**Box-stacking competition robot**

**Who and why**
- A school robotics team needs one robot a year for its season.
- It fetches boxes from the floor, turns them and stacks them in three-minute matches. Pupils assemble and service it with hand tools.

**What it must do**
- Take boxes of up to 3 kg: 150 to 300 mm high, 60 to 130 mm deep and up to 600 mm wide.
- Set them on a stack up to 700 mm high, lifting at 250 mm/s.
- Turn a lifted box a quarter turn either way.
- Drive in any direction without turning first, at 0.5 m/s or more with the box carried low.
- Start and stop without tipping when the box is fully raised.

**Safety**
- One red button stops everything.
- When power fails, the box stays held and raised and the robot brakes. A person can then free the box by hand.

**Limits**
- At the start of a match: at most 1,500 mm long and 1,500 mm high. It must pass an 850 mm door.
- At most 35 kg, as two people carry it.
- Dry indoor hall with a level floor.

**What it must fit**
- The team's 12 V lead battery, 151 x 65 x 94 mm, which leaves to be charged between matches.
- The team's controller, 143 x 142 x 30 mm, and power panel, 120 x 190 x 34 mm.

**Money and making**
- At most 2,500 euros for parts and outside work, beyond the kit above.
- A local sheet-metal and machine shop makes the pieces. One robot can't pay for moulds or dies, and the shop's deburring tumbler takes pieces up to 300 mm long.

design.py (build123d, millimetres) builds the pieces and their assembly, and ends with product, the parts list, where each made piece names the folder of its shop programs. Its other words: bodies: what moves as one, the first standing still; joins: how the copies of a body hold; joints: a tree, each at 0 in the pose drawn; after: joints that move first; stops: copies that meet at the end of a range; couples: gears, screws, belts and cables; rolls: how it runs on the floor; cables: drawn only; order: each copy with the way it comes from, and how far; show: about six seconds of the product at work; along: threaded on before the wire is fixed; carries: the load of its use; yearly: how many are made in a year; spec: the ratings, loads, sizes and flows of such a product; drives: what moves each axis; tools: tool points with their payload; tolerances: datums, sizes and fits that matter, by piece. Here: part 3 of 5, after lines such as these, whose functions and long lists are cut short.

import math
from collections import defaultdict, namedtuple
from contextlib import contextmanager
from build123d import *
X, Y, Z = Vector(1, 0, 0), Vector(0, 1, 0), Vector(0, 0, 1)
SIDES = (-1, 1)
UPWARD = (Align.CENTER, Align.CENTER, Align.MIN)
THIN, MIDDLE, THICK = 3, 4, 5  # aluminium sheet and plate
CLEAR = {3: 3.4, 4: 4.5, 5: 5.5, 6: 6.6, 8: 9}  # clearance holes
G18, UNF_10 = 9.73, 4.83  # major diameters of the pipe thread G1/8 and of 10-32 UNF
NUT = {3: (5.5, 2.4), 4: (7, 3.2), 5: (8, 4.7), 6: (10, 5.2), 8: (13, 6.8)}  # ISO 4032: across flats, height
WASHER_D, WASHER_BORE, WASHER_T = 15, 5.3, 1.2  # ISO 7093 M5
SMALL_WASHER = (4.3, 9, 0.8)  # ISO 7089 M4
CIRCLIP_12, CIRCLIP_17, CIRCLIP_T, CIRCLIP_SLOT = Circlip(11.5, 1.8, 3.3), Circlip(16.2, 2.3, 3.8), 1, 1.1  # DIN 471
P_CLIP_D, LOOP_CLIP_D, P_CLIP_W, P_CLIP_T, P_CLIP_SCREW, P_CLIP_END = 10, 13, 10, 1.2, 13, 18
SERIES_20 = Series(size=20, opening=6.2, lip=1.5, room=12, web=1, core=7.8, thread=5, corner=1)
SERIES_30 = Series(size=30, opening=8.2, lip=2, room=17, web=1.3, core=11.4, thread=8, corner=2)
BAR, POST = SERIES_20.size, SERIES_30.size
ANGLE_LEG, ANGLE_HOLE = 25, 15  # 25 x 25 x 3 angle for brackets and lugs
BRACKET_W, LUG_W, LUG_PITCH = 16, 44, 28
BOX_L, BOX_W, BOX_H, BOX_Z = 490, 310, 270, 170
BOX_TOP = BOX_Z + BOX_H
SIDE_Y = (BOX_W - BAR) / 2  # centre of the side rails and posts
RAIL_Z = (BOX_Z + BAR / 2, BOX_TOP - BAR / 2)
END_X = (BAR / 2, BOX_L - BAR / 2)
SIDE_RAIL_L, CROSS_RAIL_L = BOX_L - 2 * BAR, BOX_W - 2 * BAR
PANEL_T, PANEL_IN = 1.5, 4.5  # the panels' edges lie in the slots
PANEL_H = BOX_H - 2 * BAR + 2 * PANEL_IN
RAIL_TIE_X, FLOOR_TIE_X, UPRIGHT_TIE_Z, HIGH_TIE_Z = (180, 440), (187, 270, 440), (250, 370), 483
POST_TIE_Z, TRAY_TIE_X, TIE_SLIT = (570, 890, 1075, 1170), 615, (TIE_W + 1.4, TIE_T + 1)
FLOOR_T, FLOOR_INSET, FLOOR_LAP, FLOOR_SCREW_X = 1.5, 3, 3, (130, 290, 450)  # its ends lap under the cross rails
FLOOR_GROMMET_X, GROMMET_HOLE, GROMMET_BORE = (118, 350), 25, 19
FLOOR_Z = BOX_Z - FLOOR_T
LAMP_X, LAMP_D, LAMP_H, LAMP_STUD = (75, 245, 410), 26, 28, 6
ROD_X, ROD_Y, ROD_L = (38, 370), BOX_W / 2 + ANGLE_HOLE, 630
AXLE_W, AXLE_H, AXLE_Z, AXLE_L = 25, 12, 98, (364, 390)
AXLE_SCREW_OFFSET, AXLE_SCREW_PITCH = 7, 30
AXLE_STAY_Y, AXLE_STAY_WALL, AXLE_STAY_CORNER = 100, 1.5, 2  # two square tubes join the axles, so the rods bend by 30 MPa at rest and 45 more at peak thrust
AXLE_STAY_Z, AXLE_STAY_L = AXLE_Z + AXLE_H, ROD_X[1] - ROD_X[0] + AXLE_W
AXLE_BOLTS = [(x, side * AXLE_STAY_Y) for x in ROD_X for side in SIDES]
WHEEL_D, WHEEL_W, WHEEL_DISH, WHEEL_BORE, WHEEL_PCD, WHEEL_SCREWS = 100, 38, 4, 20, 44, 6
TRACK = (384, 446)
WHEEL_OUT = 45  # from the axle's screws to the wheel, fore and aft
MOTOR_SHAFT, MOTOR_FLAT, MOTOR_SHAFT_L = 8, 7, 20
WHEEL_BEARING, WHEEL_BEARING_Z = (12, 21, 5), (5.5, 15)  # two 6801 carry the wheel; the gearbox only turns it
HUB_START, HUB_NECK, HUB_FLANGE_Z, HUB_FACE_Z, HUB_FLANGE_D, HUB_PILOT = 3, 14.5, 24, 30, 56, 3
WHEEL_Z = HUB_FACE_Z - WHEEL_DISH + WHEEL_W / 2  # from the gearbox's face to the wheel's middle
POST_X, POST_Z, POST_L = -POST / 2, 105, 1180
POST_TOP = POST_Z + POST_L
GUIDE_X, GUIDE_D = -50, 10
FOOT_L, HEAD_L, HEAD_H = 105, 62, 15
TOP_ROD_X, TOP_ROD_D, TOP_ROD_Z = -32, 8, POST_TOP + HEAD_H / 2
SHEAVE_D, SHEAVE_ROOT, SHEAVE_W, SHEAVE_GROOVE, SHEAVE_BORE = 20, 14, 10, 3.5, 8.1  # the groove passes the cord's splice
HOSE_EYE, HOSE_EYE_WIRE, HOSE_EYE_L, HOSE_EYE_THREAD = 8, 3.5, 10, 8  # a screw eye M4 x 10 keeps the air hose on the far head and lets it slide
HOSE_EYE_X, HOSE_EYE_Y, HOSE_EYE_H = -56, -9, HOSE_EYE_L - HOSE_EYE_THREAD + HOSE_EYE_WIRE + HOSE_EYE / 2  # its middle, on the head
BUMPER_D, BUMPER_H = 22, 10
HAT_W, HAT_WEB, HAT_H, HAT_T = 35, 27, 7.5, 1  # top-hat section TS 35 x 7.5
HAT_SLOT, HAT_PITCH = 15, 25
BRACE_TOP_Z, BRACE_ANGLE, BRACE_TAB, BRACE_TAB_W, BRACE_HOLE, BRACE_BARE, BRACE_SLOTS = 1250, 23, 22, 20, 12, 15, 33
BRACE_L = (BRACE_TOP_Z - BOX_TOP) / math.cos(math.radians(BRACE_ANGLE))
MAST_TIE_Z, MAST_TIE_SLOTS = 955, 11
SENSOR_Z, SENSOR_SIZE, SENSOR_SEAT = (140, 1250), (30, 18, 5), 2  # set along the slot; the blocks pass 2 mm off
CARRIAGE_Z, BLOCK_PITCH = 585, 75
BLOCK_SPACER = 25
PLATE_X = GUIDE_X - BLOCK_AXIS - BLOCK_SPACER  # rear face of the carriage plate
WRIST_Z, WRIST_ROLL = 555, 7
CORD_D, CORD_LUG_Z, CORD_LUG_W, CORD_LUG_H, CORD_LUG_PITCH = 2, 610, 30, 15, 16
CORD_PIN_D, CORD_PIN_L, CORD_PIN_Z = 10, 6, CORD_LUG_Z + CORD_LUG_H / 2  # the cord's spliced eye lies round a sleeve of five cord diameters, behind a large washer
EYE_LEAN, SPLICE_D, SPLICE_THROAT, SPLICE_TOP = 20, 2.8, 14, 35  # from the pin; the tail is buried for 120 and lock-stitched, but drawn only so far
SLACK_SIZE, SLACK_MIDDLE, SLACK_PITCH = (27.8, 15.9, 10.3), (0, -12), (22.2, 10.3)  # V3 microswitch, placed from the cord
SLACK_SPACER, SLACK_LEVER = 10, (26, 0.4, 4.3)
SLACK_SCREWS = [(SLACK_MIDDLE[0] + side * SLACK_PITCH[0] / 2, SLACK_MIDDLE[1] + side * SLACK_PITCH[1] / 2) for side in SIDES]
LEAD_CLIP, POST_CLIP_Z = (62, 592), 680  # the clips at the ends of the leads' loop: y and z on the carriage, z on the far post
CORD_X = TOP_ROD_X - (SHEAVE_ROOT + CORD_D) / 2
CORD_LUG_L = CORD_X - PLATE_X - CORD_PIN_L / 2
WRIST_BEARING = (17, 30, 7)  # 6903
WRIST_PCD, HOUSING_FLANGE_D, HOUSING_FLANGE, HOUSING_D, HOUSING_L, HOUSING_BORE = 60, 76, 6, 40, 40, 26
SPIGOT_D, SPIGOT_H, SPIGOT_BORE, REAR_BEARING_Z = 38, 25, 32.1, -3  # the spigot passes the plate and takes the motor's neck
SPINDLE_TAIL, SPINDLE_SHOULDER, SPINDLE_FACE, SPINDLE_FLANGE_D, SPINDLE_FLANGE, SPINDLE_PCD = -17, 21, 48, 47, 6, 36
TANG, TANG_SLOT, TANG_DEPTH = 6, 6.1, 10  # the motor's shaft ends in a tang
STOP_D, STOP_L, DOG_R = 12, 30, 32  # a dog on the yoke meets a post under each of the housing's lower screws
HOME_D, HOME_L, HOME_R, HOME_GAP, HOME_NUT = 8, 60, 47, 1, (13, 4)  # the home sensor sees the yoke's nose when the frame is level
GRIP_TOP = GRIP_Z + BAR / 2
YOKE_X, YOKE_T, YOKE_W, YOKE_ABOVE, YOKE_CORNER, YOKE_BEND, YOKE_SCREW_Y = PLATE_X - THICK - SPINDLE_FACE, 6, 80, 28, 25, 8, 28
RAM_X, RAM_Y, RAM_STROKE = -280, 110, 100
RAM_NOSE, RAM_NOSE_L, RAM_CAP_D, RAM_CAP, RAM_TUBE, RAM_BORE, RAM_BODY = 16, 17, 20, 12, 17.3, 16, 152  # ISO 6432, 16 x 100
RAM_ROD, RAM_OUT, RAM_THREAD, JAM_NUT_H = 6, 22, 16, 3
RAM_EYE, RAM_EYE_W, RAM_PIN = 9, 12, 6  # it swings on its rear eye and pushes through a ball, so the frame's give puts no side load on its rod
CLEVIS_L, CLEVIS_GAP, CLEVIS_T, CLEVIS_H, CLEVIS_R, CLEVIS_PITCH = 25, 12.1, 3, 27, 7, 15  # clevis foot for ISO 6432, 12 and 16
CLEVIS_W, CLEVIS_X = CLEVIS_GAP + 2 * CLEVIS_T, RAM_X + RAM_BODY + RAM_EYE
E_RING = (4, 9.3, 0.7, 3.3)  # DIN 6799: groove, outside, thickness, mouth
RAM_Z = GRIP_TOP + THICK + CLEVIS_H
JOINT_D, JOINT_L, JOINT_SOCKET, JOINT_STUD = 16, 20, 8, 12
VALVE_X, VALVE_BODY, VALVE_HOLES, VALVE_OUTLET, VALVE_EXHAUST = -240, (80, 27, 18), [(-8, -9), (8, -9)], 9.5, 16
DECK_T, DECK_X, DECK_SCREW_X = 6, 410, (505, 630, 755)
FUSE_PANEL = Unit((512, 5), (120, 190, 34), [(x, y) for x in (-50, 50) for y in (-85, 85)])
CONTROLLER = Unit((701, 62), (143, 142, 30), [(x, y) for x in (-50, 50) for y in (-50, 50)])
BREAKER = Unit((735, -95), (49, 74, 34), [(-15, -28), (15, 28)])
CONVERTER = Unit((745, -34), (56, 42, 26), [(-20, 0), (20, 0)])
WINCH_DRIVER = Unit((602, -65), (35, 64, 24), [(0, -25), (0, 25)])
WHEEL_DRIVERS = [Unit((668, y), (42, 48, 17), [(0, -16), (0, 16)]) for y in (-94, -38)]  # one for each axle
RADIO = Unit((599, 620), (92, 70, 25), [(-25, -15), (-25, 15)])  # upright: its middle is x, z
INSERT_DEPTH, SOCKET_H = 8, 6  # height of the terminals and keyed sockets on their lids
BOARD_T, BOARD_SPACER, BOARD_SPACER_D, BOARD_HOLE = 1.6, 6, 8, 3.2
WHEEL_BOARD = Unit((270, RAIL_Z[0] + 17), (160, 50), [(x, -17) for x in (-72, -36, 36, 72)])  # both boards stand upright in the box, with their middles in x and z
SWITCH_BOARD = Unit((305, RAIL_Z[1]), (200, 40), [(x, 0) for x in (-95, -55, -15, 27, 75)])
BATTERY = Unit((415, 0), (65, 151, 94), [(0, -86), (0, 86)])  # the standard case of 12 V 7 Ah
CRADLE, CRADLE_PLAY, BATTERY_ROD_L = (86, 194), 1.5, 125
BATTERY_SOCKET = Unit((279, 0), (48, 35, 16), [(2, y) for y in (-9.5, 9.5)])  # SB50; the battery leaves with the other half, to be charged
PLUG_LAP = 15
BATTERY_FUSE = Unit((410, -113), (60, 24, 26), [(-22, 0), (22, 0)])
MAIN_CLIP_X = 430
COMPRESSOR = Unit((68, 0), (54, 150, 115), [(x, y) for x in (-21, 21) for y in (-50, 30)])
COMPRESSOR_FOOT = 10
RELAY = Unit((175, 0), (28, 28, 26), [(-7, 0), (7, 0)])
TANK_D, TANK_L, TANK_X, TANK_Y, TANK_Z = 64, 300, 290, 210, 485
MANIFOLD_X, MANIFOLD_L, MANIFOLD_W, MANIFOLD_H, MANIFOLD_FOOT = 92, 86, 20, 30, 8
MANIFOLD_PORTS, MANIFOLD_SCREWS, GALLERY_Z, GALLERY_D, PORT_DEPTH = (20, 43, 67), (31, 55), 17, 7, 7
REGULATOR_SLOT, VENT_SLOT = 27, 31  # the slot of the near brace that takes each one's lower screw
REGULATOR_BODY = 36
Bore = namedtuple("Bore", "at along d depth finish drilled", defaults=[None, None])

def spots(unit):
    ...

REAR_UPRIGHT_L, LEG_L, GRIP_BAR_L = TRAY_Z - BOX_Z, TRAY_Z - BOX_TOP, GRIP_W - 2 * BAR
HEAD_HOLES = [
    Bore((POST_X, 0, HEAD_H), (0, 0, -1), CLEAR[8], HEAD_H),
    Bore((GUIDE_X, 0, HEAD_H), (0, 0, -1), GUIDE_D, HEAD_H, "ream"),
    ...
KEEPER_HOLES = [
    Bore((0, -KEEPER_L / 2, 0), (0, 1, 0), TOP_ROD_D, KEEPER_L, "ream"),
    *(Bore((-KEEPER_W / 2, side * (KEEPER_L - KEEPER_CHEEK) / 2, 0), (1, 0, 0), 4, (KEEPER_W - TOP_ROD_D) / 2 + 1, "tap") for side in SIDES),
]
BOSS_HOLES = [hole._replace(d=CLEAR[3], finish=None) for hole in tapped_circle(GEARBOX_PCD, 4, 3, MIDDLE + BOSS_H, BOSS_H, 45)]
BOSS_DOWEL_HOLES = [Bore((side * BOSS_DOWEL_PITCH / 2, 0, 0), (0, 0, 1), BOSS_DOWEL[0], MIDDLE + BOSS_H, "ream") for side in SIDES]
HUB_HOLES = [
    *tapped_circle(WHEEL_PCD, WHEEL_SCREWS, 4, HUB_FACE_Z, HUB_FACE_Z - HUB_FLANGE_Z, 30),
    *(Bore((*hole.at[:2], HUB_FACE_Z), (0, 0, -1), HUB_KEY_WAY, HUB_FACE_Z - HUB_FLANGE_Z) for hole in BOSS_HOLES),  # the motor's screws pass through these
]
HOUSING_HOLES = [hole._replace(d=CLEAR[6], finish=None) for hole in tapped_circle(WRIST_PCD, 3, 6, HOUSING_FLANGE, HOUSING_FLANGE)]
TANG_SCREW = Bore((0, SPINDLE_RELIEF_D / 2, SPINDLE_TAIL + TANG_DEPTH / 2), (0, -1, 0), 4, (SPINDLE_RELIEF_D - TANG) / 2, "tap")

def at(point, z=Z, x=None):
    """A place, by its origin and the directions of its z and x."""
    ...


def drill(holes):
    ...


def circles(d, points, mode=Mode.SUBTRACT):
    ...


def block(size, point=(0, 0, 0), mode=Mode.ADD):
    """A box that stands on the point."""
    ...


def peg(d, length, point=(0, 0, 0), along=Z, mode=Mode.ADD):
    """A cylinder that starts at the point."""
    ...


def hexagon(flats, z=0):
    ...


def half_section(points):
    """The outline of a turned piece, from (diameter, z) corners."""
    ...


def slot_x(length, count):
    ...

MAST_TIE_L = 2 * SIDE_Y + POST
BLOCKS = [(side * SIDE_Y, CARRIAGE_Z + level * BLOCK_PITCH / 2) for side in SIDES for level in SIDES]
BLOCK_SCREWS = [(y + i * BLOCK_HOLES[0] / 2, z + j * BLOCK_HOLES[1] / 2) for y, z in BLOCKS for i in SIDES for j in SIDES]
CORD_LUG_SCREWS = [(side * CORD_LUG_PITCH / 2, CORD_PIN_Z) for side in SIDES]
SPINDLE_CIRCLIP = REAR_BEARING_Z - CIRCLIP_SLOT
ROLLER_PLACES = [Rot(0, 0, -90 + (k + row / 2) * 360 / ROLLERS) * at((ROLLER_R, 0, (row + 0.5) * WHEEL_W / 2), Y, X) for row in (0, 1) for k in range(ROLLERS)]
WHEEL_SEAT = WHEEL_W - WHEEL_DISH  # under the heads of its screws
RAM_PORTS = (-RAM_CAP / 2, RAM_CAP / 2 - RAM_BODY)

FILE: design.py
def make_cylinder():
    """The shoulder behind its nose lies on z = 0; the ports face +y."""
    with BuildPart() as body:
        for z in (-RAM_CAP, -RAM_BODY):
            peg(RAM_CAP_D, RAM_CAP, (0, 0, z))
        chamfer(body.edges().filter_by(GeomType.CIRCLE), 0.5)
        peg(RAM_TUBE, RAM_BODY, along=-Z)
        peg(RAM_NOSE, RAM_NOSE_L)
        block((RAM_EYE_W, RAM_NOSE, RAM_EYE), (0, 0, -RAM_BODY - RAM_EYE))
        peg(RAM_NOSE, RAM_EYE_W, (-RAM_EYE_W / 2, 0, -RAM_BODY - RAM_EYE), X)  # rear eye
        peg(RAM_PIN, RAM_EYE_W, (-RAM_EYE_W / 2, 0, -RAM_BODY - RAM_EYE), X, Mode.SUBTRACT)
        peg(RAM_BORE, RAM_BODY - 2 * RAM_CAP, (0, 0, -RAM_CAP), -Z, Mode.SUBTRACT)
        peg(RAM_ROD + 0.2, RAM_CAP + RAM_NOSE_L, (0, 0, -RAM_CAP), mode=Mode.SUBTRACT)
        drill(Bore((0, RAM_CAP_D / 2, z), (0, -1, 0), 5, 5) for z in RAM_PORTS)
    return body.part


def make_cylinder_rod():
    low = RAM_CAP - RAM_BODY + 0.1
    with BuildPart() as rod:
        peg(RAM_BORE - 0.2, -RAM_CAP - RAM_STROKE - low - 0.1, (0, 0, low))  # piston
        peg(RAM_ROD, RAM_OUT + RAM_THREAD - low, (0, 0, low))
        chamfer(rod.edges().group_by(Axis.Z)[-1], 0.6)
    return rod.part


def make_clevis_foot():
    """It stands on z = 0, and its pin runs along y."""
    with BuildPart() as foot:
        with BuildSketch(Plane.XZ):
            Rectangle(CLEVIS_L, CLEVIS_T, align=(Align.CENTER, Align.MIN))
            Polygon((-CLEVIS_L / 2, CLEVIS_T), (CLEVIS_L / 2, CLEVIS_T), (CLEVIS_R, CLEVIS_H), (-CLEVIS_R, CLEVIS_H), align=None)
            circles(2 * CLEVIS_R, [(0, CLEVIS_H)], Mode.ADD)
            circles(RAM_PIN, [(0, CLEVIS_H)])
        extrude(amount=CLEVIS_W / 2, both=True)
        block((CLEVIS_L, CLEVIS_GAP, 2 * CLEVIS_H), (0, 0, CLEVIS_T), Mode.SUBTRACT)
        drill(Bore((side * CLEVIS_PITCH / 2, 0, 0), Z, CLEAR[5], CLEVIS_T) for side in SIDES)
    return foot.part


CLEVIS_GROOVE_Z = CLEVIS_W + 0.2


def make_clevis_pin():
    """Its head lies under z = 0."""
    d, groove, beyond = RAM_PIN - 0.05, E_RING[0], CLEVIS_GROOVE_Z + E_RING[2] + 0.05
    with BuildPart() as pin:
        revolve(half_section([(0, -1.5), (9, -1.5), (9, 0), (d, 0), (d, CLEVIS_GROOVE_Z), (groove, CLEVIS_GROOVE_Z), (groove, beyond), (d, beyond), (d, beyond + 1.2), (d - 1, beyond + 1.7), (0, beyond + 1.7)]), Axis.Z)
    return pin.part


def make_clevis_ring():
    """Its mouth opens toward -x."""
    groove, outside, thick, mouth = E_RING
    with BuildPart() as ring:
        with BuildSketch():
            Circle(outside / 2)
            Circle(groove / 2, mode=Mode.SUBTRACT)
            Rectangle(outside, mouth, align=(Align.MAX, Align.CENTER), mode=Mode.SUBTRACT)
        extrude(amount=thick)
    return ring.part


def make_floating_joint():
    """Its socket opens at z = 0. The stud can shift 0.5 and tilt 5 degrees in the case, but is drawn in one with it"""
    with BuildPart() as joint:
        extrude(hexagon(10), amount=JOINT_SOCKET)
        peg(JOINT_D, JOINT_L - JOINT_SOCKET - 3, (0, 0, JOINT_SOCKET))
        extrude(hexagon(10, JOINT_L), amount=-3)
        peg(RAM_ROD, JOINT_STUD, (0, 0, JOINT_L))
        chamfer(joint.edges().group_by(Axis.Z)[-1], 0.6)
        peg(RAM_ROD, JOINT_SOCKET, mode=Mode.SUBTRACT)
    return joint.part


VALVE_PORTS = [(x, side * VALVE_BODY[1] / 2, VALVE_BODY[2] / 2) for x, side in ((-VALVE_OUTLET, 1), (VALVE_OUTLET, 1), (0, -1), (-VALVE_EXHAUST, -1), (VALVE_EXHAUST, -1))]


def make_valve():
    """It lies on z = 0 with its spool along x, its outlets on +y and a coil at each end."""
    with BuildPart() as body:
        block(VALVE_BODY)
        fillet(body.edges().filter_by(Axis.X), 1)
        drill(Bore((x, y, 0), (0, 0, 1), 3.3, VALVE_BODY[2]) for x, y in VALVE_HOLES)
        drill(Bore(port, (0, -port[1], 0), G18, 8) for port in VALVE_PORTS)
    return body.part


def make_valve_coil():
    end = VALVE_BODY[0] / 2
    with BuildPart() as coil:
        block((12, 26, 17.4), (end + 6, 0, 0.3))  # pilot
        block((26, 26, 17.4), (end + 25, -0.5, 0.3))
        block((25, 26, 16), (end + 25.5, 25.5, 1))  # plug
        peg(12, 4, (end + 38, -0.5, 9), X)
        peg(12, 8, (end + 38, 27.5, 9), X)  # gland
    return coil.part


FITTING_L, ELBOW_HIGH, ELBOW_REACH = 19, 15, 21


def make_fitting():
    with BuildPart() as fitting:
        extrude(hexagon(13), amount=5)
        peg(G18, 6, along=-Z)
        peg(11.8, FITTING_L - 2.5)
        peg(10, FITTING_L)
        peg(6, 17, (0, 0, FITTING_L), -Z, Mode.SUBTRACT)
        peg(4.5, 9, (0, 0, -6), mode=Mode.SUBTRACT)
    return fitting.part


TEE_BRANCH, CROSS_MID, CROSS_ARM = 17, 15, 12

TEE_L = TEE_BRANCH + FITTING_L
CROSS_PORTS = [at(Z * CROSS_MID + way * CROSS_ARM, way, x) for way, x in ((-X, Z), (X, Z), (Z, X))]


def make_run_tee():
    """One tube goes in from +z, the other from -y."""
    with BuildPart() as tee:
        extrude(hexagon(13), amount=5)
        peg(G18, 6, along=-Z)
        peg(12.8, TEE_L - 2.5)
        for way in (Z, -Y):
            peg(11.8, FITTING_L - 2.5, Z * TEE_BRANCH, way)
            peg(10, FITTING_L, Z * TEE_BRANCH, way)
        for way in (Z, -Y):
            peg(6, FITTING_L, Z * TEE_BRANCH, way, Mode.SUBTRACT)
        peg(4.5, TEE_L, (0, 0, -6), mode=Mode.SUBTRACT)
    return tee.part


def make_air_cross():
    """A stud and three tapped ports."""
    with BuildPart() as cross:
        peg(G18, 6, along=-Z)
        block((14, 14, CROSS_MID + CROSS_ARM))
        block((2 * CROSS_ARM, 14, 14), (0, 0, CROSS_MID - 7))
        peg(5, CROSS_MID + CROSS_ARM, (0, 0, -6), mode=Mode.SUBTRACT)
        peg(4.5, 2 * CROSS_ARM, (-CROSS_ARM, 0, CROSS_MID), X, Mode.SUBTRACT)
        drill(Bore(port.position, Z * CROSS_MID - port.position, G18, PORT_DEPTH) for port in CROSS_PORTS)
    return cross.part


def make_elbow(thread):
    """The tube goes in from +x."""
    flats, length = (8, 4) if thread == 5 else (13, 6)
    with BuildPart() as elbow:
        extrude(hexagon(flats), amount=4)
        peg(thread, length, along=-Z)
        peg(flats - 0.5, ELBOW_HIGH)
        peg(12.8, ELBOW_REACH + 4.5, (-7, 0, ELBOW_HIGH), X)
        peg(10, ELBOW_REACH, (0, 0, ELBOW_HIGH), X)
        peg(6, ELBOW_REACH + 2, (-2, 0, ELBOW_HIGH), X, Mode.SUBTRACT)
        peg(2.5, ELBOW_HIGH + length, (0, 0, -length), mode=Mode.SUBTRACT)
    return elbow.part


def make_throttle():
    """An elbow with a needle screw and its lock nut on top."""
    with BuildPart() as throttle:
        add(make_elbow(5))
        peg(7, 6, (0, 0, ELBOW_HIGH + 4))
        extrude(hexagon(7, ELBOW_HIGH + 10), amount=2)
        peg(3, 4, (0, 0, ELBOW_HIGH + 12))
        peg(6, 4, (0, 0, ELBOW_HIGH + 16))
    return throttle.part


def make_silencer():
    with BuildPart() as silencer:
        extrude(hexagon(12), amount=4)
        peg(G18, 6, along=-Z)
        peg(10, 6)
        peg(5, 9, (0, 0, -6), mode=Mode.SUBTRACT)
    return silencer.part


def make_relief_valve():
    with BuildPart() as valve:
        extrude(hexagon(14), amount=6)
        peg(G18, 6, along=-Z)
        peg(12, 22)
        peg(5, 28)
        peg(4, 18, (0, 0, -6), mode=Mode.SUBTRACT)
    return valve.part


def make_pressure_switch():
    with BuildPart() as switch:
        extrude(hexagon(14), amount=6)
        peg(G18, 6, along=-Z)
        peg(22, 20, (0, 0, 6))
        chamfer(switch.edges().group_by(Axis.Z)[-1], 2)
        for side in SIDES:
            block((0.8, 6.3, 8), (side * 4, 0, 26))  # terminals
        peg(4, 8, (0, 0, -6), mode=Mode.SUBTRACT)
    return switch.part


def make_tank():
    with BuildPart() as tank:
        peg(TANK_D, TANK_L)
        fillet(tank.edges().filter_by(GeomType.CIRCLE), 20)
        revolve(half_section([(0, 6), (TANK_D - 40, 6), (TANK_D - 12, 20), (TANK_D - 12, TANK_L - 20), (TANK_D - 40, TANK_L - 6), (0, TANK_L - 6)]), Axis.Z, mode=Mode.SUBTRACT)
        peg(18, 14, (0, 0, 6), -Z)  # push-in port
        peg(6, 14, (0, 0, 6), -Z, Mode.SUBTRACT)
    return tank.part


SADDLE = HAT_H - HAT_T + 0.5  # the foot that reaches into the brace's channel
REGULATOR_MID = SADDLE + REGULATOR_BODY / 2


def make_regulator():
    """Its foot lies on z = 0; the air passes along x, and the gauge port is on -y."""
    half = REGULATOR_BODY / 2
    with BuildPart() as body:
        block((REGULATOR_BODY,) * 3, (0, 0, SADDLE))
        chamfer(body.edges().filter_by(Axis.Z), 4)
        block((REGULATOR_BODY, HAT_WEB - 6, SADDLE))
        peg(28, 14, (0, 0, SADDLE + REGULATOR_BODY))
        peg(32, 22, (0, 0, SADDLE + REGULATOR_BODY + 14))  # knob
        chamfer(body.edges().group_by(Axis.Z)[-1], 2)
        with Locations((0, 0, SADDLE + REGULATOR_BODY + 16)):
            with PolarLocations(17, 12):
                Cylinder(2, 20, align=UPWARD, mode=Mode.SUBTRACT)
        drill(Bore((side * HAT_PITCH / 2, 0, 0), (0, 0, 1), 5, 9) for side in SIDES)
        drill(Bore(way * half + Z * REGULATOR_MID, -way, G18, 9) for way in (X, -X, -Y))
    return body.part


GAUGE_D, GAUGE_NECK, GAUGE_H = 44, 10, 24


def make_gauge():
    with BuildPart() as gauge:
        peg(GAUGE_D, GAUGE_H, (0, 0, GAUGE_NECK))
        fillet(gauge.edges().group_by(Axis.Z)[0], 3)
        block((14, 14, GAUGE_NECK))
        peg(G18, 8, along=-Z)
        peg(GAUGE_D - 4, 2, (0, 0, GAUGE_NECK + GAUGE_H), -Z, Mode.SUBTRACT)
    return gauge.part


def make_gauge_dial():
    face = GAUGE_NECK + GAUGE_H - 1
    with BuildPart() as dial:
        peg(GAUGE_D - 4, 1, (0, 0, face), -Z)
        with BuildSketch(Plane.XY.offset(face)):
            with PolarLocations(GAUGE_D / 2 - 6, 11, 45, 270, endpoint=True):
                Rectangle(4, 0.8)
        extrude(amount=-0.3, mode=Mode.SUBTRACT)
        with BuildSketch(Plane.XY.offset(face)):
            Polygon((3, -1.5), (3, 1.5), (-13, 0), align=None, rotation=-27)  # pointer
        extrude(amount=0.6)
    return dial.part


VENT_MID = SADDLE + 10


def make_vent_valve():
    with BuildPart() as valve:
        block((REGULATOR_BODY, HAT_WEB - 6, SADDLE + 20))
        chamfer(valve.edges().filter_by(Axis.X).group_by(Axis.Z)[-1], 4)
        peg(13, 52, (-26, 0, VENT_MID), X)
        peg(9, 6, (0, 0, SADDLE + 20))
        block((9, 30, 4), (0, 0, SADDLE + 26))  # lever
        peg(6, 52, (-26, 0, VENT_MID), X, Mode.SUBTRACT)
        drill(Bore((side * HAT_PITCH / 2, 0, 0), (0, 0, 1), 5, 9) for side in SIDES)
    return valve.part


COMPRESSOR_HEAD = (0, 52, 104)


def make_compressor():
    """It stands on z = 0, on top of its rubber mounts."""
    wide, long, high = COMPRESSOR.size
    with BuildPart() as pump:
        block((wide, 100, 4), (0, -10, 0))
        peg(wide - 4, long - 46, (0, -long / 2, 28), Y)  # motor
        block((wide - 6, 46, 52), (0, COMPRESSOR_HEAD[1], 2))  # crankcase
        peg(32, 40, (0, COMPRESSOR_HEAD[1], 54))
        for z in range(58, 92, 7):
            peg(42, 2, (0, COMPRESSOR_HEAD[1], z))  # fins
        block((40, 40, high - 94), (0, COMPRESSOR_HEAD[1], 94))
        drill([Bore((0, COMPRESSOR_HEAD[1], high), (0, 0, -1), G18, 8)])
    return pump.part


def make_compressor_mount():
    with BuildPart() as mount:
        peg(12, COMPRESSOR_FOOT)
        peg(4, INSERT_DEPTH, mode=Mode.SUBTRACT)
    return mount.part


# ---------------------------------------------------------------- bought: electrics


def inserts(unit):
    drill(Bore((x, y, 0), (0, 0, 1), 4, INSERT_DEPTH) for x, y in unit.screws)


BATTERY_POSTS, BATTERY_POST_H = [(side * 22, -60, BATTERY.size[2]) for side in SIDES], 10


def make_battery():
    with BuildPart() as battery:
        block(BATTERY.size)
        fillet(battery.edges().filter_by(Axis.Z), 3)
        for post in BATTERY_POSTS:
            peg(13, BATTERY_POST_H, post)  # M5 terminals under their boots
    return battery.part


def make_battery_plug():
    """Both halves are alike, and mate one way only. The leads leave on +x."""
    long, wide, high = BATTERY_SOCKET.size
    with BuildPart() as half:
        block(BATTERY_SOCKET.size)
        chamfer(half.edges().filter_by(Axis.X), 1.5)
        block((PLUG_LAP, wide, high), ((PLUG_LAP - long) / 2, 0, high / 2), Mode.SUBTRACT)
        drill(Bore((*p, 0), Z, CLEAR[3], high) for p in BATTERY_SOCKET.screws)
    return half.part


PANEL_BASE, TERMINAL_SIZE, TERMINAL_X, TERMINAL_PITCH, TERMINAL_WAYS = 14, (30, 140, 20), 43, 10, 14
BRANCH_BREAKERS = [(side * 13, y) for side in SIDES for y in (-12, 12, 36, 60)]
PANEL_STUDS = [(side * 15, -84, PANEL_BASE) for side in SIDES]


def make_fuse_panel():
    wide, long, high = FUSE_PANEL.size
    with BuildPart() as body:
        block((wide, long, PANEL_BASE))
        fillet(body.edges().filter_by(Axis.Z), 8)
        block((2 * TERMINAL_X - TERMINAL_SIZE[0], long - 30, high), (0, 10, 0))
        for stud in PANEL_STUDS:
            peg(12, 12, stud)
        inserts(FUSE_PANEL)
    return body.part


def make_panel_terminals():
    with BuildPart() as row:
        block(TERMINAL_SIZE)
        chamfer(row.edges().filter_by(Axis.Y).group_by(Axis.Z)[-1], 5)
        with Locations((0, 0, TERMINAL_SIZE[2])):
            with GridLocations(0, TERMINAL_PITCH, 1, TERMINAL_WAYS - 1):
                Box(TERMINAL_SIZE[0], 2, 10, mode=Mode.SUBTRACT)
    return row.part


def make_branch_breaker():
    with BuildPart() as breaker:
        block((21, 12, 16))
        chamfer(breaker.edges().group_by(Axis.Z)[-1], 1.5)
    return breaker.part


def make_controller():
    wide, long, high = CONTROLLER.size
    with BuildPart() as case:
        block((wide, long, high - 8))
        fillet(case.edges().filter_by(Axis.Z), 8)
        block((wide - 28, long - 24, high))
        chamfer(case.edges().group_by(Axis.Z)[-1], 3)
        block((20, 58, 1), (-32, -8, high - 1), Mode.SUBTRACT)  # expansion port
        block((34, 20, 1), (16, -10, high - 1), Mode.SUBTRACT)
        for side in SIDES:
            block((8, long - 44, 6), (side * (wide / 2 - 7), 0, high - 8))  # rows of signal plugs
        inserts(CONTROLLER)
    return case.part


BREAKER_STUDS = [(side * 9, side * -22, BREAKER.size[2] - 12) for side in SIDES]


def make_main_breaker():
    wide, long, high = BREAKER.size
    with BuildPart() as body:
        block((wide, long, high - 12))
        fillet(body.edges().filter_by(Axis.Z), 7)
        block((wide - 6, 24, high))
        for stud in BREAKER_STUDS:
            peg(15, 16, stud)  # studs under their boots
        block((6, 20, 5), (-12, 0, high))  # reset lever
        inserts(BREAKER)
    return body.part


def make_stop_button():
    with BuildPart() as button:
        peg(10, 7, (10, 0, BREAKER.size[2]))
        fillet(button.edges().group_by(Axis.Z)[-1], 2)
    return button.part


def plain_case(unit, corner, edge):
    with BuildPart() as case:
        block(unit.size)
        fillet(case.edges().filter_by(Axis.Z), corner)
        fillet(case.edges().group_by(Axis.Z)[-1], edge)
        inserts(unit)
    return case.part


def sockets(unit, size, points, sunk=2):
    """Terminals or plugged sockets on a lid; the slot in one side is the key."""
    for x, y in points:
        block((*size, SOCKET_H + sunk), (x, y, unit.size[2] - sunk))
        block((1.6, 1.6, SOCKET_H), (x + size[0] / 2, y, unit.size[2]), Mode.SUBTRACT)


CONVERTER_SOCKET, RELAY_SOCKET_PITCH, FUSE_STUD, DRIVER_TERMINALS, DRIVER_ENCODER = 20, 14, 20, 26, 11
WHEEL_ROW, WHEEL_TERMINAL_PITCH, WHEEL_ENCODER_SOCKET = 15, 7, 13  # a wheel driver's terminals lie on -x, its signal sockets on +x


def make_converter():
    with BuildPart() as case:
        add(plain_case(CONVERTER, 5, 2))
        sockets(CONVERTER, (8, 22), [(side * CONVERTER_SOCKET, 0) for side in SIDES])
    return case.part


def make_relay():
    with BuildPart() as case:
        add(plain_case(RELAY, 2, 1))
        sockets(RELAY, (8, 22), [(side * RELAY_SOCKET_PITCH / 2, 0) for side in SIDES])
    return case.part


def make_battery_fuse():
    with BuildPart() as case:
        add(plain_case(BATTERY_FUSE, 6, 3))
        for side in SIDES:
            peg(13, SOCKET_H, (side * FUSE_STUD, 0, BATTERY_FUSE.size[2]))  # studs under their boots
    return case.part


RADIO_JACK, RADIO_SUPPLY, RADIO_MIDDLE = 16, 20, 12  # places of its sockets along the front and lower edges, and from its back


def make_radio():
    wide, high, _ = RADIO.size
    with BuildPart() as case:
        add(plain_case(RADIO, 12, 6))
        with BuildSketch(Plane.XY.offset(RADIO_MIDDLE)):
            RectangleRounded(wide, high, 12)
            offset(amount=-0.6, mode=Mode.SUBTRACT)
        extrude(amount=0.8, mode=Mode.SUBTRACT)  # joint of the two shells
        with BuildSketch():
            with Locations((6, high / 2)):
                RectangleRounded(28, 8, 3)
        extrude(amount=RADIO_MIDDLE - 2)  # hanging lug
        block((2 * SOCKET_H, 14, 12), (-wide / 2, RADIO_JACK, RADIO_MIDDLE - 6))  # network plug
        peg(9, 2 * SOCKET_H, (RADIO_SUPPLY, SOCKET_H - high / 2, RADIO_MIDDLE), -Y)  # supply plug
    return case.part


def make_speed_controller():
    wide, long, high = WINCH_DRIVER.size
    with BuildPart() as case:
        add(plain_case(WINCH_DRIVER, 3, 1))
        with Locations((0, 0, high)):
            with GridLocations(5, 0, 5, 1):
                Box(2, long, 8, mode=Mode.SUBTRACT)  # cooling ribs
        sockets(WINCH_DRIVER, (wide - 5, 9), [(0, side * DRIVER_TERMINALS) for side in SIDES], 4)
        sockets(WINCH_DRIVER, (8, 5), [(0, 0), (0, DRIVER_ENCODER)], 4)
    return case.part


def make_wheel_driver():
    unit = WHEEL_DRIVERS[0]
    with BuildPart() as case:
        add(plain_case(unit, 2, 1))
        sockets(unit, (8, 6 * WHEEL_TERMINAL_PITCH), [(-WHEEL_ROW, 0)])
        sockets(unit, (6, 10), [(WHEEL_ROW, k * WHEEL_ENCODER_SOCKET) for k in (-1, 0, 1)])
    return case.part


def make_floor_lamp():
    """It hangs by its M5 stud, which points to -z."""
    with BuildPart() as lamp:
        peg(LAMP_D, LAMP_H)
        fillet(lamp.edges().group_by(Axis.Z)[-1], 10)
        peg(5, LAMP_STUD, along=-Z)
    return lamp.part


def make_limit_sensor():
    with BuildPart() as sensor:
        block(SENSOR_SIZE)
        chamfer(sensor.edges().group_by(Axis.Z)[-1], 0.8)
        peg(CLEAR[5], SENSOR_SIZE[2], mode=Mode.SUBTRACT)
        peg(10.5, SENSOR_SIZE[2], (0, 0, SENSOR_SEAT), mode=Mode.SUBTRACT)
    return sensor.part


def make_home_sensor():
    """Its face lies on z = 0 and its lead leaves on -z."""
    with BuildPart() as sensor:
        peg(HOME_D, HOME_L, along=-Z)
        chamfer(sensor.edges().filter_by(GeomType.CIRCLE), 0.5)
    return sensor.part


def make_slack_switch():
    """The taut cord runs along z and holds the lever in. The lever is drawn in one with the case"""
    long, thick, wide = SLACK_LEVER
    root, low = SLACK_MIDDLE[0] - 11.5, (SLACK_SIZE[2] - wide) / 2
    with BuildPart() as switch:
        block(SLACK_SIZE, (*SLACK_MIDDLE, 0))
        fillet(switch.edges().filter_by(Axis.Z), 2.5)
        block(SLACK_LEVER, (root + long / 2, -(SPLICE_D + thick) / 2, low))
        for x in (root + 1, root + 6):
            block((2, 3, wide), (x, -SPLICE_D / 2 - 1.5, low))  # hinge and plunger
        drill(Bore((*p, 0), Z, BOARD_HOLE, SLACK_SIZE[2]) for p in SLACK_SCREWS)
    return switch.part


# ---------------------------------------------------------------- where each copy stands, and the order of assembly

# Screws without a lock nut go in with medium threadlocker, pipe threads with sealant. The gears are greased.

PLACES = defaultdict(list)  # piece: the places of its copies
BODIES = defaultdict(list, base=[])
JOINS, ORDER, SLOTTED = [], [], {}
benches, bodies = [ORDER], ["base"]


def xyz(vector):
    return [round(v, 4) for v in Vector(vector)]


def along(place, way=Z):
    """A direction of that place, seen in the robot."""
    return (place * Pos(way)).position - place.position


def point(place, *local):
    return (place * Pos(*local)).position


@contextmanager
def on(body):
    bodies.append(body)
    yield
    bodies.pop()


@contextmanager
def bench(name, way, travel):
    """What is built aside and then put on as one."""
    benches.append([])
    yield
    steps = benches.pop()
    benches[-1] += [{"group": name, "steps": steps}, {"put": ["@" + name], "from": xyz(way), "travel": travel}]


def copy(piece, place, body=None):
    PLACES[piece].append(place)
    name = f"{piece}-{len(PLACES[piece])}"
    BODIES[body or bodies[-1]].append(name)
    return name


def put(names, way, travel):
    benches[-1].append({"put": names, "from": xyz(way), "travel": travel})
    return names


def fit(piece, place, way=None, travel=30):
    """One copy in one step; it comes along its own z unless a way is given."""
    return put([copy(piece, place)], way or along(place), travel)[0]


def fit_all(piece, places, way=None, travel=30):
    return put([copy(piece, place) for place in places], way or along(places[0]), travel)


def sold_as_one(names, join, way, travel):
    JOINS.extend([names[0], other, join] for other in put(names, way, travel)[1:])


def tie(piece, place, bar):
    name = copy(piece, place)
    benches[-1].append({"put": [name], "in_place": "tied"})
    JOINS.append([name, bar, "tie"])


def screws(d, length, heads, way, kind="Button", reach=3):
    return fit_all(f"{kind} screw M{d}x{length}", [at(head, way) for head in heads], travel=length + reach)


def washers(spots, way, piece="Washer"):
    """Lays them on those spots, and gives the spots on top of them."""
    fit_all(piece, [at(spot, way) for spot in spots], travel=15)
    return [Vector(spot) + way * (WASHER_T if piece == "Washer" else SMALL_WASHER[2]) for spot in spots]


def end_screws(ends, way):
    """Started in the tapped ends of bars. The next bar slides over their heads, which then draw its lips against those ends."""
    return screws(5, 12, [Vector(end) + way * SERIES_20.lip for end in ends], way)


def profile(piece, place, length, way, travel=30, series=SERIES_20):
    """A slotted bar, which takes its hammer nuts from one end before it goes in."""
    name = copy(piece, place)
    steps = [{"put": [name]}]
    benches[-1] += [{"group": name + " with nuts", "steps": steps}, {"put": [f"@{name} with nuts"], "from": xyz(way), "travel": travel}]
    SLOTTED[name] = (series, along(place), length, steps, bodies[-1])
    return name


def slot_nuts(bar, spots, normal, d=5):
    series, axis, length, steps, body = SLOTTED[bar]
    if len(steps) == 1:
        steps.append({"put": [], "from": xyz(axis), "travel": length + 10})
    steps[1]["put"] += [copy(f"Hammer nut {series.size} M{d}", at(Vector(spot) - normal * series.lip, normal, axis), body) for spot in spots]


def slot_screws(bar, spots, normal, clamped, length, d=5, **more):
    """Screws through something that is `clamped` thick, into hammer nuts under those spots of the bar's face."""
    slot_nuts(bar, spots, normal, d)
    return screws(d, length, [Vector(spot) + normal * clamped for spot in spots], normal, **more)


def gasket(piece, bar, middle, out, toward):
    """Drawn into the slot that faces the panel, behind it."""
    _, axis, length, steps, _ = SLOTTED[bar]
    steps.append({"put": [copy(piece, at(middle, out.cross(toward), out))], "from": xyz(axis), "travel": length + 10})


def corner_bracket(corner, first, first_bar, second, second_bar):
    """Its legs run the two ways from the corner, each on its bar."""
    fit("Corner bracket", at(corner, first.cross(second), first), first + second)
    slot_screws(first_bar, [Vector(corner) + first * ANGLE_HOLE], second, THIN, 8)
    slot_screws(second_bar, [Vector(corner) + second * ANGLE_HOLE], first, THIN, 8)


def bearing(name, place, way, travel, carrier, shaft_body):
    """The outer ring slides into its carrier's seat. Gives the inner ring, which is fast on the shaft."""
    return put([copy(name + " outer ring", place, carrier), copy(name + " inner ring", place, shaft_body)], way, travel)[1]


def p_clip(place, piece="P-clip"):
    """Gives the spot that its screw enters."""
    fit(piece, place)
    screws(4, 8, washers([point(place, P_CLIP_SCREW, 0, 2 * P_CLIP_T)], along(place), "Small washer"), along(place))
    return point(place, P_CLIP_SCREW, 0, 0)


def upright_plate(y):
    """The place of a plate that is drawn in x and height, with its far face at y."""
    return at((0, y, 0), -Y, X)


# Box: two side frames, with the cross rails and end panels between them
side_rails, uprights, posts, cross_rails = {}, {}, {}, {}
PANEL_OUT = SERIES_20.opening / 2  # the gaskets hold each panel against the outer lips
PANEL_Z = BOX_Z + BOX_H / 2


def side_frame(side):
    y = side * SIDE_Y
    with bench(f"side frame {side:+}", Y * side, 40):
        side_rails[side, 0] = profile("Side rail", at((BAR, y, RAIL_Z[0]), X, Y), SIDE_RAIL_L, -Z)
        fit("Side panel", at((BOX_L / 2, y + side * PANEL_OUT + (PANEL_T if side < 0 else 0), PANEL_Z), -Y, X), Z)
        side_rails[side, 1] = profile("Side rail", at((BAR, y, RAIL_Z[1]), X, Y), SIDE_RAIL_L, Z)
        uprights[side, 0] = fit("Front upright", at((END_X[0], y, BOX_Z), Z, X), -X)
        end_screws([(BOX_L - BAR, y, z) for z in RAIL_Z], X)
        uprights[side, 1] = profile("Rear upright", at((END_X[1], y, BOX_Z), Z, X), REAR_UPRIGHT_L, Z, BOX_H + 10)
        posts[side] = profile("Post", at((POST_X, y, POST_Z), Z, X), POST_L, -X, series=SERIES_30)
        screws(5, 50, [(POST_X - SERIES_30.core / 2, y, z) for z in RAIL_Z], -X, "Cap")


def upright_board(piece, unit, side, level):
    """On spacers, on the inner face of a side rail. Gives its place."""
    inward = Y * -side
    place = at((unit.at[0], side * (CROSS_RAIL_L / 2 - BOARD_SPACER), unit.at[1]), inward, X * side)
    feet = [point(place, *p, -BOARD_SPACER) for p in unit.screws]
    fit_all("Board spacer", [at(p, inward) for p in feet])
    fit(piece, place)
    slot_screws(side_rails[side, level], feet, inward, BOARD_SPACER + BOARD_T, 12, 3, reach=20)
    return place


side_frame(-1)
WHEEL_BOARD_AT = upright_board("Wheel board", WHEEL_BOARD, -1, 0)
for end, x in enumerate(END_X):
    out = X * (2 * end - 1)
    cross_rails[end, 0] = profile("Cross rail", at((x, -CROSS_RAIL_L / 2, RAIL_Z[0]), Y, X), CROSS_RAIL_L, Y)
    fit("End panel", at(Vector(x, 0, PANEL_Z) + out * (PANEL_OUT - PANEL_T), out, Z.cross(out)), Z, PANEL_H + BAR + 100 * end)
    cross_rails[end, 1] = profile("Cross rail", at((x, -CROSS_RAIL_L / 2, RAIL_Z[1]), Y, X), CROSS_RAIL_L, Z, 100)
side_frame(1)
for (end, level), rail in cross_rails.items():
    for side in SIDES:
        corner_bracket((BOX_L - BAR if end else BAR, side * CROSS_RAIL_L / 2, RAIL_Z[level]), X * (1 - 2 * end), side_rails[side, level], Y * -side, rail)
    gasket("End gasket", rail, (END_X[end], 0, RAIL_Z[level]), X * (2 * end - 1), Z * (1 - 2 * level))
for (side, level), rail in side_rails.items():
    gasket("Side gasket", rail, (BOX_L / 2, side * SIDE_Y, RAIL_Z[level]), Y * side, Z * (1 - 2 * level))
for side in SIDES:
    for x in RAIL_TIE_X:
        tie("Cable tie", at((x, side * SIDE_Y, RAIL_Z[1]), X * side, Y * side), side_rails[side, 1])
    for z in UPRIGHT_TIE_Z:
        tie("Cable tie", at((END_X[1], side * SIDE_Y, z), Z, Y * side), uprights[side, 1])
for end, x in enumerate(END_X):
    tie("Cable tie", at((x, 0, RAIL_Z[1]), Y, Z), cross_rails[end, 1])
tie("Cable tie", at((END_X[1], -SIDE_Y, HIGH_TIE_Z), Z, -Y), uprights[-1, 1])

fit("Floor plate", Pos(0, 0, FLOOR_Z), -Z, 80)
for side in SIDES:
    slot_screws(side_rails[side, 0], [(x, side * SIDE_Y, BOX_Z) for x in FLOOR_SCREW_X], -Z, FLOOR_T, 6)
    slot_nuts(side_rails[side, 0], [(x, side * SIDE_Y, BOX_Z) for x in LAMP_X], -Z)
    fit_all("Floor lamp", [at((x, side * SIDE_Y, FLOOR_Z), -Z) for x in LAMP_X])
    for x in FLOOR_TIE_X:
        tie("Floor tie", at((x, side * SIDE_Y, RAIL_Z[0] - FLOOR_T / 2), X * side, Y * side), side_rails[side, 0])
fit_all("Floor grommet", [Pos(x, 0, FLOOR_Z) for x in FLOOR_GROMMET_X], -Z)

# In the box: battery with its plug and fuse, compressor, relay, manifold and switch board
BATTERY_AT, BATTERY_TOP = Pos(*BATTERY.at, BOX_Z), BOX_Z + BATTERY.size[2]
fit("Battery cradle", BATTERY_AT, Z, 300)
fit_all("Battery rod", [Pos(*p, FLOOR_Z - 8 + BATTERY_ROD_L) for p in spots(BATTERY)])
fit_all("Nut M5", [at((*p, FLOOR_Z), -Z) for p in spots(BATTERY)])
fit_all("Washer", [Pos(*p, BOX_Z + DECK_T) for p in spots(BATTERY)], travel=BATTERY_ROD_L)
fit_all("Nut M5", [Pos(*p, BOX_Z + DECK_T + WASHER_T) for p in spots(BATTERY)], travel=BATTERY_ROD_L)
fit("Battery", BATTERY_AT, Z, 300)
fit("Battery bar", Pos(*BATTERY.at, BATTERY_TOP), Z, 200)
fit_all("Wing nut", [Pos(*p, BATTERY_TOP + THICK) for p in spots(BATTERY)])
SOCKET_AT = Pos(*BATTERY_SOCKET.at, BOX_Z)
PLUG_AT = SOCKET_AT * at((PLUG_LAP - BATTERY_SOCKET.size[0], 0, BATTERY_SOCKET.size[2]), -Z, -X)
put([copy("Battery socket", SOCKET_AT), copy("Battery plug", PLUG_AT)], Z, 300)
screws(3, 25, [(*p, BOX_Z + BATTERY_SOCKET.size[2]) for p in spots(BATTERY_SOCKET)], Z, "Cap")
fit_all("Lock nut M3", [at((*p, FLOOR_Z), -Z) for p in spots(BATTERY_SOCKET)])
COMPRESSOR_AT = Pos(*COMPRESSOR.at, BOX_Z + COMPRESSOR_FOOT)
sold_as_one([copy("Compressor", COMPRESSOR_AT), *(copy("Compressor mount", Pos(*p, BOX_Z)) for p in spots(COMPRESSOR))], "glue", Z, 300)  # bonded rubber mounts
fit("Relay", Pos(*RELAY.at, BOX_Z), Z, 300)
fit("Battery fuse", Pos(*BATTERY_FUSE.at, BOX_Z), Z, 300)
screws(4, 8, [(*p, FLOOR_Z) for p in spots(COMPRESSOR) + spots(RELAY) + spots(BATTERY_FUSE)], -Z)
MAIN_CLIP_AT = at((MAIN_CLIP_X, -CROSS_RAIL_L / 2, RAIL_Z[1]), Y, -X)
slot_nuts(side_rails[-1, 1], [p_clip(MAIN_CLIP_AT)], Y, 4)
COMPRESSOR_PORT = COMPRESSOR_AT * at((0, COMPRESSOR_HEAD[1], COMPRESSOR.size[2]))
fit("Hot fitting", COMPRESSOR_PORT)

MANIFOLD_AT = Pos(MANIFOLD_X, (MANIFOLD_W - CROSS_RAIL_L) / 2, RAIL_Z[1] - MANIFOLD_FOOT)
MANIFOLD_ENDS = [MANIFOLD_AT * at((end * MANIFOLD_L, 0, GALLERY_Z), X * (2 * end - 1), Z) for end in (0, 1)]
MANIFOLD_TOPS = [MANIFOLD_AT * Pos(x, 0, MANIFOLD_H) for x in MANIFOLD_PORTS]
with bench("manifold", Y, 40):
    fit("Air manifold", MANIFOLD_AT)
    for piece, port in zip(("Hot fitting", "Fitting", "Fitting", "Relief valve", "Pressure switch"), MANIFOLD_ENDS + MANIFOLD_TOPS):
        fit(piece, port)
slot_screws(side_rails[-1, 1], [(MANIFOLD_X + x, -CROSS_RAIL_L / 2, RAIL_Z[1]) for x in MANIFOLD_SCREWS], Y, MANIFOLD_W, 25)

SWITCH_BOARD_AT = upright_board("Switch board", SWITCH_BOARD, 1, 1)

# Mast feet, limit sensors and guide shafts
for side in SIDES:
    fit("Foot plate", Pos(0, side * SIDE_Y, POST_Z - THICK), -Z)
    screws(8, 20, [(POST_X, side * SIDE_Y, POST_Z - THICK)], -Z)
sensor_spots = [(-POST, SIDE_Y, z) for z in SENSOR_Z]
fit_all("Limit sensor", [at(p, -X, Z) for p in sensor_spots])
slot_screws(posts[1], sensor_spots, -X, SENSOR_SEAT, 8)
for z in POST_TIE_Z:
    tie("Post tie", at((POST_X, SIDE_Y, z), Z, Y), posts[1])
POST_CLIP_AT = at((POST_X - P_CLIP_SCREW, SIDE_Y - POST / 2, POST_CLIP_Z), -Y, X)
slot_nuts(posts[1], [p_clip(POST_CLIP_AT, "Loop clip")], -Y, 4)
guides = fit_all("Guide shaft", [Pos(GUIDE_X, side * SIDE_Y, POST_Z) for side in SIDES])
screws(5, 16, [(GUIDE_X, side * SIDE_Y, POST_Z - THICK) for side in SIDES], -Z)


def bumpers(z):
    rings = fit_all("Bumper", [Pos(GUIDE_X, side * SIDE_Y, z) for side in SIDES], Z, POST_TOP + 2 * HEAD_H - z)
    JOINS.extend([ring, guide, "press"] for ring, guide in zip(rings, guides))


bumpers(POST_Z)

# Axles: each carries two wheel drives, and hangs from the box on two threaded rods
WHEELS = {}


def wheel_drive(end, side, axle_x):
    name = f"{('front', 'rear')[end]} {'left' if side < 0 else 'right'} wheel"
    fore = 2 * end - 1
    out = Vector(fore, side, 0).normalized()
    centre = Vector(axle_x + fore * WHEEL_OUT, side * TRACK[end] / 2, WHEEL_D / 2)
    face = at(centre - out * WHEEL_Z, out, Z.cross(out))
    with bench(name + " bracket", -Z, 30):
        bracket = fit("Motor bracket", face)
        JOINS.extend([pin, bracket, "press"] for pin in fit_all("Boss dowel", [face * Pos(*hole.at) for hole in BOSS_DOWEL_HOLES], travel=10))
    screws(5, 12, [(axle_x, side * (TRACK[end] / 2 - WHEEL_OUT - inward), AXLE_Z - MIDDLE) for inward in (0, AXLE_SCREW_PITCH)], -Z)
    motor, shaft, _ = put([copy("Wheel motor", face), copy("Wheel motor shaft", face, name), copy("Wheel encoder", face)], -out, MOTOR_SHAFT_L + 5)
    with bench(name + " hub", out, 30), on(name):
        hub = fit("Wheel hub", face)
        JOINS.append([hub, bearing("Wheel bearing", face * Pos(0, 0, WHEEL_BEARING_Z[1]), -out, 20, "base", name), "press"])
        fit("Hub spacer", face * Pos(0, 0, WHEEL_BEARING_Z[0] + WHEEL_BEARING[2]), -out, 15)
        put([copy("Bearing boss", face, "base")], -out, 20)
        JOINS.append([hub, bearing("Wheel bearing", face * Pos(0, 0, WHEEL_BEARING_Z[0]), -out, 10, "base", name), "press"])
        JOINS.append([fit("Hub circlip", face * Pos(0, 0, WHEEL_BEARING_Z[0] - CIRCLIP_SLOT), -out, 10), hub, "snap"])
    fit_all("Cap screw M3x25", [at(point(face, *hole.at), out) for hole in BOSS_HOLES], travel=40)
    with on(name):
        rim = face * Pos(0, 0, HUB_FACE_Z - WHEEL_DISH)
        wheel = put([copy("Omni wheel", rim), *(copy("Omni roller", rim * place) for place in ROLLER_PLACES)], out, 20)
        screws(4, 35, [point(rim, *hole.at[:2], WHEEL_SEAT) for hole in HUB_HOLES[:WHEEL_SCREWS]], out, "Cap")
    WHEELS[name] = dict(face=face, motor=motor, shaft=shaft, rollers=wheel[1:])


for end, x in enumerate(ROD_X):
    with bench(("front", "rear")[end] + " axle", -Z, ROD_L + 50):
        fit(("Front axle", "Rear axle")[end], Pos(x, 0, AXLE_Z))
        for side in SIDES:
            wheel_drive(end, side, x - AXLE_SCREW_OFFSET)
            y = side * ROD_Y
            fit("Threaded rod", Pos(x, y, AXLE_Z + ROD_L))
            fit("Nut M8", Pos(x, y, AXLE_Z + AXLE_H), Z, ROD_L)
            for z in RAIL_Z:
                fit("Nut M8", Pos(x, y, z + ANGLE_HOLE - THIN - NUT[8][1]), Z, ROD_L)
                fit("Rod lug", at((x, side * BOX_W / 2, z + ANGLE_HOLE), X * side, -Z), Z, ROD_L)
                fit("Nut M8", Pos(x, y, z + ANGLE_HOLE), Z, ROD_L)
    for (side, level), rail in side_rails.items():
        slot_screws(rail, [(x + dx * LUG_PITCH / 2, side * BOX_W / 2, RAIL_Z[level]) for dx in SIDES], Y * side, THIN, 8)

# Stays and posts set the box's height; the rods' nuts are tightened after them
fit_all("Axle stay", [Pos(0, side * AXLE_STAY_Y, AXLE_STAY_Z) for side in SIDES], -X, AXLE_STAY_L + 10)
for x, y in AXLE_BOLTS:
    fit("Axle post", Pos(x, y, AXLE_STAY_Z + BAR), Y * -math.copysign(1, y))
screws(5, 70, washers([(*p, BOX_Z) for p in AXLE_BOLTS], Z), Z, "Cap")

# Tie and braces; the near brace carries the regulator and the vent valve
fit("Mast tie", at((0, -MAST_TIE_L / 2, MAST_TIE_Z), X, Y))
lean = math.radians(BRACE_ANGLE)
BRACES = {side: at((0, side * SIDE_Y, BRACE_TOP_Z), (math.cos(lean), 0, math.sin(lean)), (math.sin(lean), 0, -math.cos(lean))) for side in SIDES}
REGULATOR_AT, VENT_AT = (BRACES[-1] * Pos(slot_x(BRACE_L, BRACE_SLOTS)[slot] - HAT_PITCH / 2, 0, HAT_T) for slot in (REGULATOR_SLOT, VENT_SLOT))
REGULATOR_PORTS = [REGULATOR_AT * at(way * REGULATOR_BODY / 2 + Z * REGULATOR_MID, way, x) for way, x in ((-X, Z), (X, Z), (-Y, X))]
for side in SIDES:
    slot_screws(posts[side], [(0, side * SIDE_Y, MAST_TIE_Z)], X, HAT_T, 8)
with bench("near brace", along(BRACES[-1]), 25):
    fit("Brace", BRACES[-1])
    for piece, place in (("Regulator", REGULATOR_AT), ("Vent valve", VENT_AT)):
        fit(piece, place)
        screws(5, 8, [point(place, side * HAT_PITCH / 2, 0, -HAT_T) for side in SIDES], -along(place))
    for port in REGULATOR_PORTS[:2]:
        fit("Fitting", port, travel=10)
    sold_as_one([copy("Gauge", REGULATOR_PORTS[2]), copy("Gauge dial", REGULATOR_PORTS[2])], "press", -Y, 20)
fit("Brace", BRACES[1], travel=60)
for side in SIDES:
    slot_screws(posts[side], [(0, side * SIDE_Y, BRACE_TOP_Z + BRACE_HOLE)], X, HAT_T, 8)
    slot_screws(side_rails[side, 1], [(BRACE_L * math.sin(lean) + BRACE_HOLE, side * SIDE_Y, BOX_TOP)], Z, HAT_T, 6, reach=120)  # the key passes behind the vent valve

# Carriage and wrist
GRIPPER = Location((0, 0, WRIST_Z), (WRIST_ROLL, 0, 0))
WRIST = at((PLATE_X - THICK, 0, WRIST_Z), -X, Z)
SPINDLE = WRIST * Rot(0, 0, -WRIST_ROLL)
CARRIAGE_CLIP_AT, SLACK_AT = at((PLATE_X, *LEAD_CLIP), X, Y), at((CORD_X, 0, CORD_LUG_Z + CORD_LUG_H + SLACK_SPACER), Z, -Y)
HOME_AT = WRIST * Pos(HOME_R, 0, SPINDLE_FACE - HOME_GAP)
with bench("carriage", Z, POST_TOP - CARRIAGE_Z + 150), on("carriage"):
    fit("Carriage plate", at((PLATE_X - THICK, 0, 0), X, Y))
    fit("Sensor nut", WRIST * Pos(HOME_R, 0, 0))
    fit("Home sensor", HOME_AT, travel=HOME_L)
    fit("Sensor nut", WRIST * at((HOME_R, 0, -THICK), -Z, X))
    fit_all("Block spacer", [at((PLATE_X, y, z), X) for y, z in BLOCK_SCREWS])
    blocks = fit_all("Ball bush block", [at((PLATE_X + BLOCK_SPACER, y, z), X, Y) for y, z in BLOCKS])
    screws(5, 40, [(PLATE_X - THICK, y, z) for y, z in BLOCK_SCREWS], -X)
    fit("Cord lug", Pos(PLATE_X, 0, CORD_LUG_Z), X)
    screws(5, 16, [(PLATE_X - THICK, y, z) for y, z in CORD_LUG_SCREWS], -X)
    cord_pin = fit("Cord sleeve", at((PLATE_X + CORD_LUG_L, 0, CORD_PIN_Z), X))
    JOINS.append([fit("Cord eye", at((CORD_X, 0, CORD_PIN_Z), Z, Y), X, 15), cord_pin, "linked"])
    screws(5, 20, washers([(CORD_X + CORD_PIN_L / 2, 0, CORD_PIN_Z)], X), X)
    fit_all("Switch spacer", [SLACK_AT * Pos(*p, -SLACK_SPACER) for p in SLACK_SCREWS])
    fit("Slack switch", SLACK_AT, -X, 15)
    screws(3, 25, [point(SLACK_AT, *p, SLACK_SIZE[2]) for p in SLACK_SCREWS], Z, "Cap")
    p_clip(CARRIAGE_CLIP_AT, "Loop clip")
    with bench("wrist bearing", -X, 40), on("gripper"):
        spindle = fit("Wrist spindle", SPINDLE)
        JOINS.append([spindle, bearing("Wrist bearing", WRIST * Pos(0, 0, HOUSING_L - WRIST_BEARING[2]), X, 60, "carriage", "gripper"), "press"])
        fit("Spindle spacer", SPINDLE * Pos(0, 0, REAR_BEARING_Z + WRIST_BEARING[2]), X, 55)
        put([copy("Wrist housing", WRIST, "carriage")], X, 60)
        JOINS.append([spindle, bearing("Wrist bearing", WRIST * Pos(0, 0, REAR_BEARING_Z), X, 35, "carriage", "gripper"), "press"])
        JOINS.append([fit("Wrist circlip", SPINDLE * Pos(0, 0, SPINDLE_CIRCLIP), X, 30), spindle, "snap"])
    back = Pos(THICK, 0, 0)
    put([copy("Wrist motor", back * WRIST), copy("Wrist motor cover", back * WRIST), copy("Wrist motor shaft", back * SPINDLE, "gripper")], X, 40)
    screws(6, 20, [point(WRIST, *HOUSING_HOLES[0].at)], -X)
    stop_places = [WRIST * Pos(*hole.at) for hole in HOUSING_HOLES[1:]]
    stop_posts = fit_all("Stop spacer", stop_places, travel=50)
    screws(6, 50, [point(place, 0, 0, STOP_L) for place in stop_places], -X)
    with on("gripper"):
        fit("Set screw M4x5", SPINDLE * at((0, TANG / 2 + 5, TANG_SCREW.at[2]), Y), travel=20)
bumpers(POST_TOP - BUMPER_H)

with bench("mast top", Z, 40):
    KEEPER_AT = Pos(TOP_ROD_X, 0, TOP_ROD_Z)
    fit("Sheave keeper", KEEPER_AT)
    with on("sheave"):
        fit("Sheave", at((TOP_ROD_X, -SHEAVE_W / 2, TOP_ROD_Z), Y), -Z)
    fit("Top rod", at((TOP_ROD_X, -MAST_TIE_L / 2, TOP_ROD_Z), Y), travel=MAST_TIE_L / 2 + 20)
    fit_all("Set screw M4x6", [KEEPER_AT * at(hole.at, -X) for hole in KEEPER_HOLES[1:]], travel=12)
    for side in SIDES:
        fit("Mast head", Pos(0, side * SIDE_Y, POST_TOP), Y * side, POST + 10)
        fit("Set screw M4x4", Pos(TOP_ROD_X, side * SIDE_Y + HEAD_HOLES[-1].at[1], TOP_ROD_Z + TOP_ROD_D / 2 + 4), travel=10)
screws(8, 30, [(POST_X, side * SIDE_Y, POST_TOP + HEAD_H) for side in SIDES], Z)
fit_all("Set screw M4x6", [at((GUIDE_X - GUIDE_D / 2 - 6, side * SIDE_Y, TOP_ROD_Z), -X) for side in SIDES], travel=12)
HOSE_EYE_AT = Pos(HOSE_EYE_X, SIDE_Y + HOSE_EYE_Y, POST_TOP + HEAD_H)
fit("Hose eye", HOSE_EYE_AT, travel=HOSE_EYE_L + 3)


# Gripper
def grip(x, y, z):
    return point(GRIPPER, x, y, z)


GY, GZ = along(GRIPPER, Y), along(GRIPPER)
RAM = GRIPPER * at((RAM_X, RAM_Y, RAM_Z), -X, -Y)
RAM_ELBOWS = [RAM * at((0, RAM_CAP_D / 2, z), Y, X) for z in RAM_PORTS]
VALVE = GRIPPER * at((VALVE_X, 0, GRIP_TOP + YOKE_T), Z, -Y)
VALVE_MOUTHS = [VALVE * at(port, (0, port[1], 0), X) for port in VALVE_PORTS]
CHECK_FAR, CHECK_NEAR, VALVE_INLET = (VALVE_MOUTHS[2] * port for port in CROSS_PORTS)
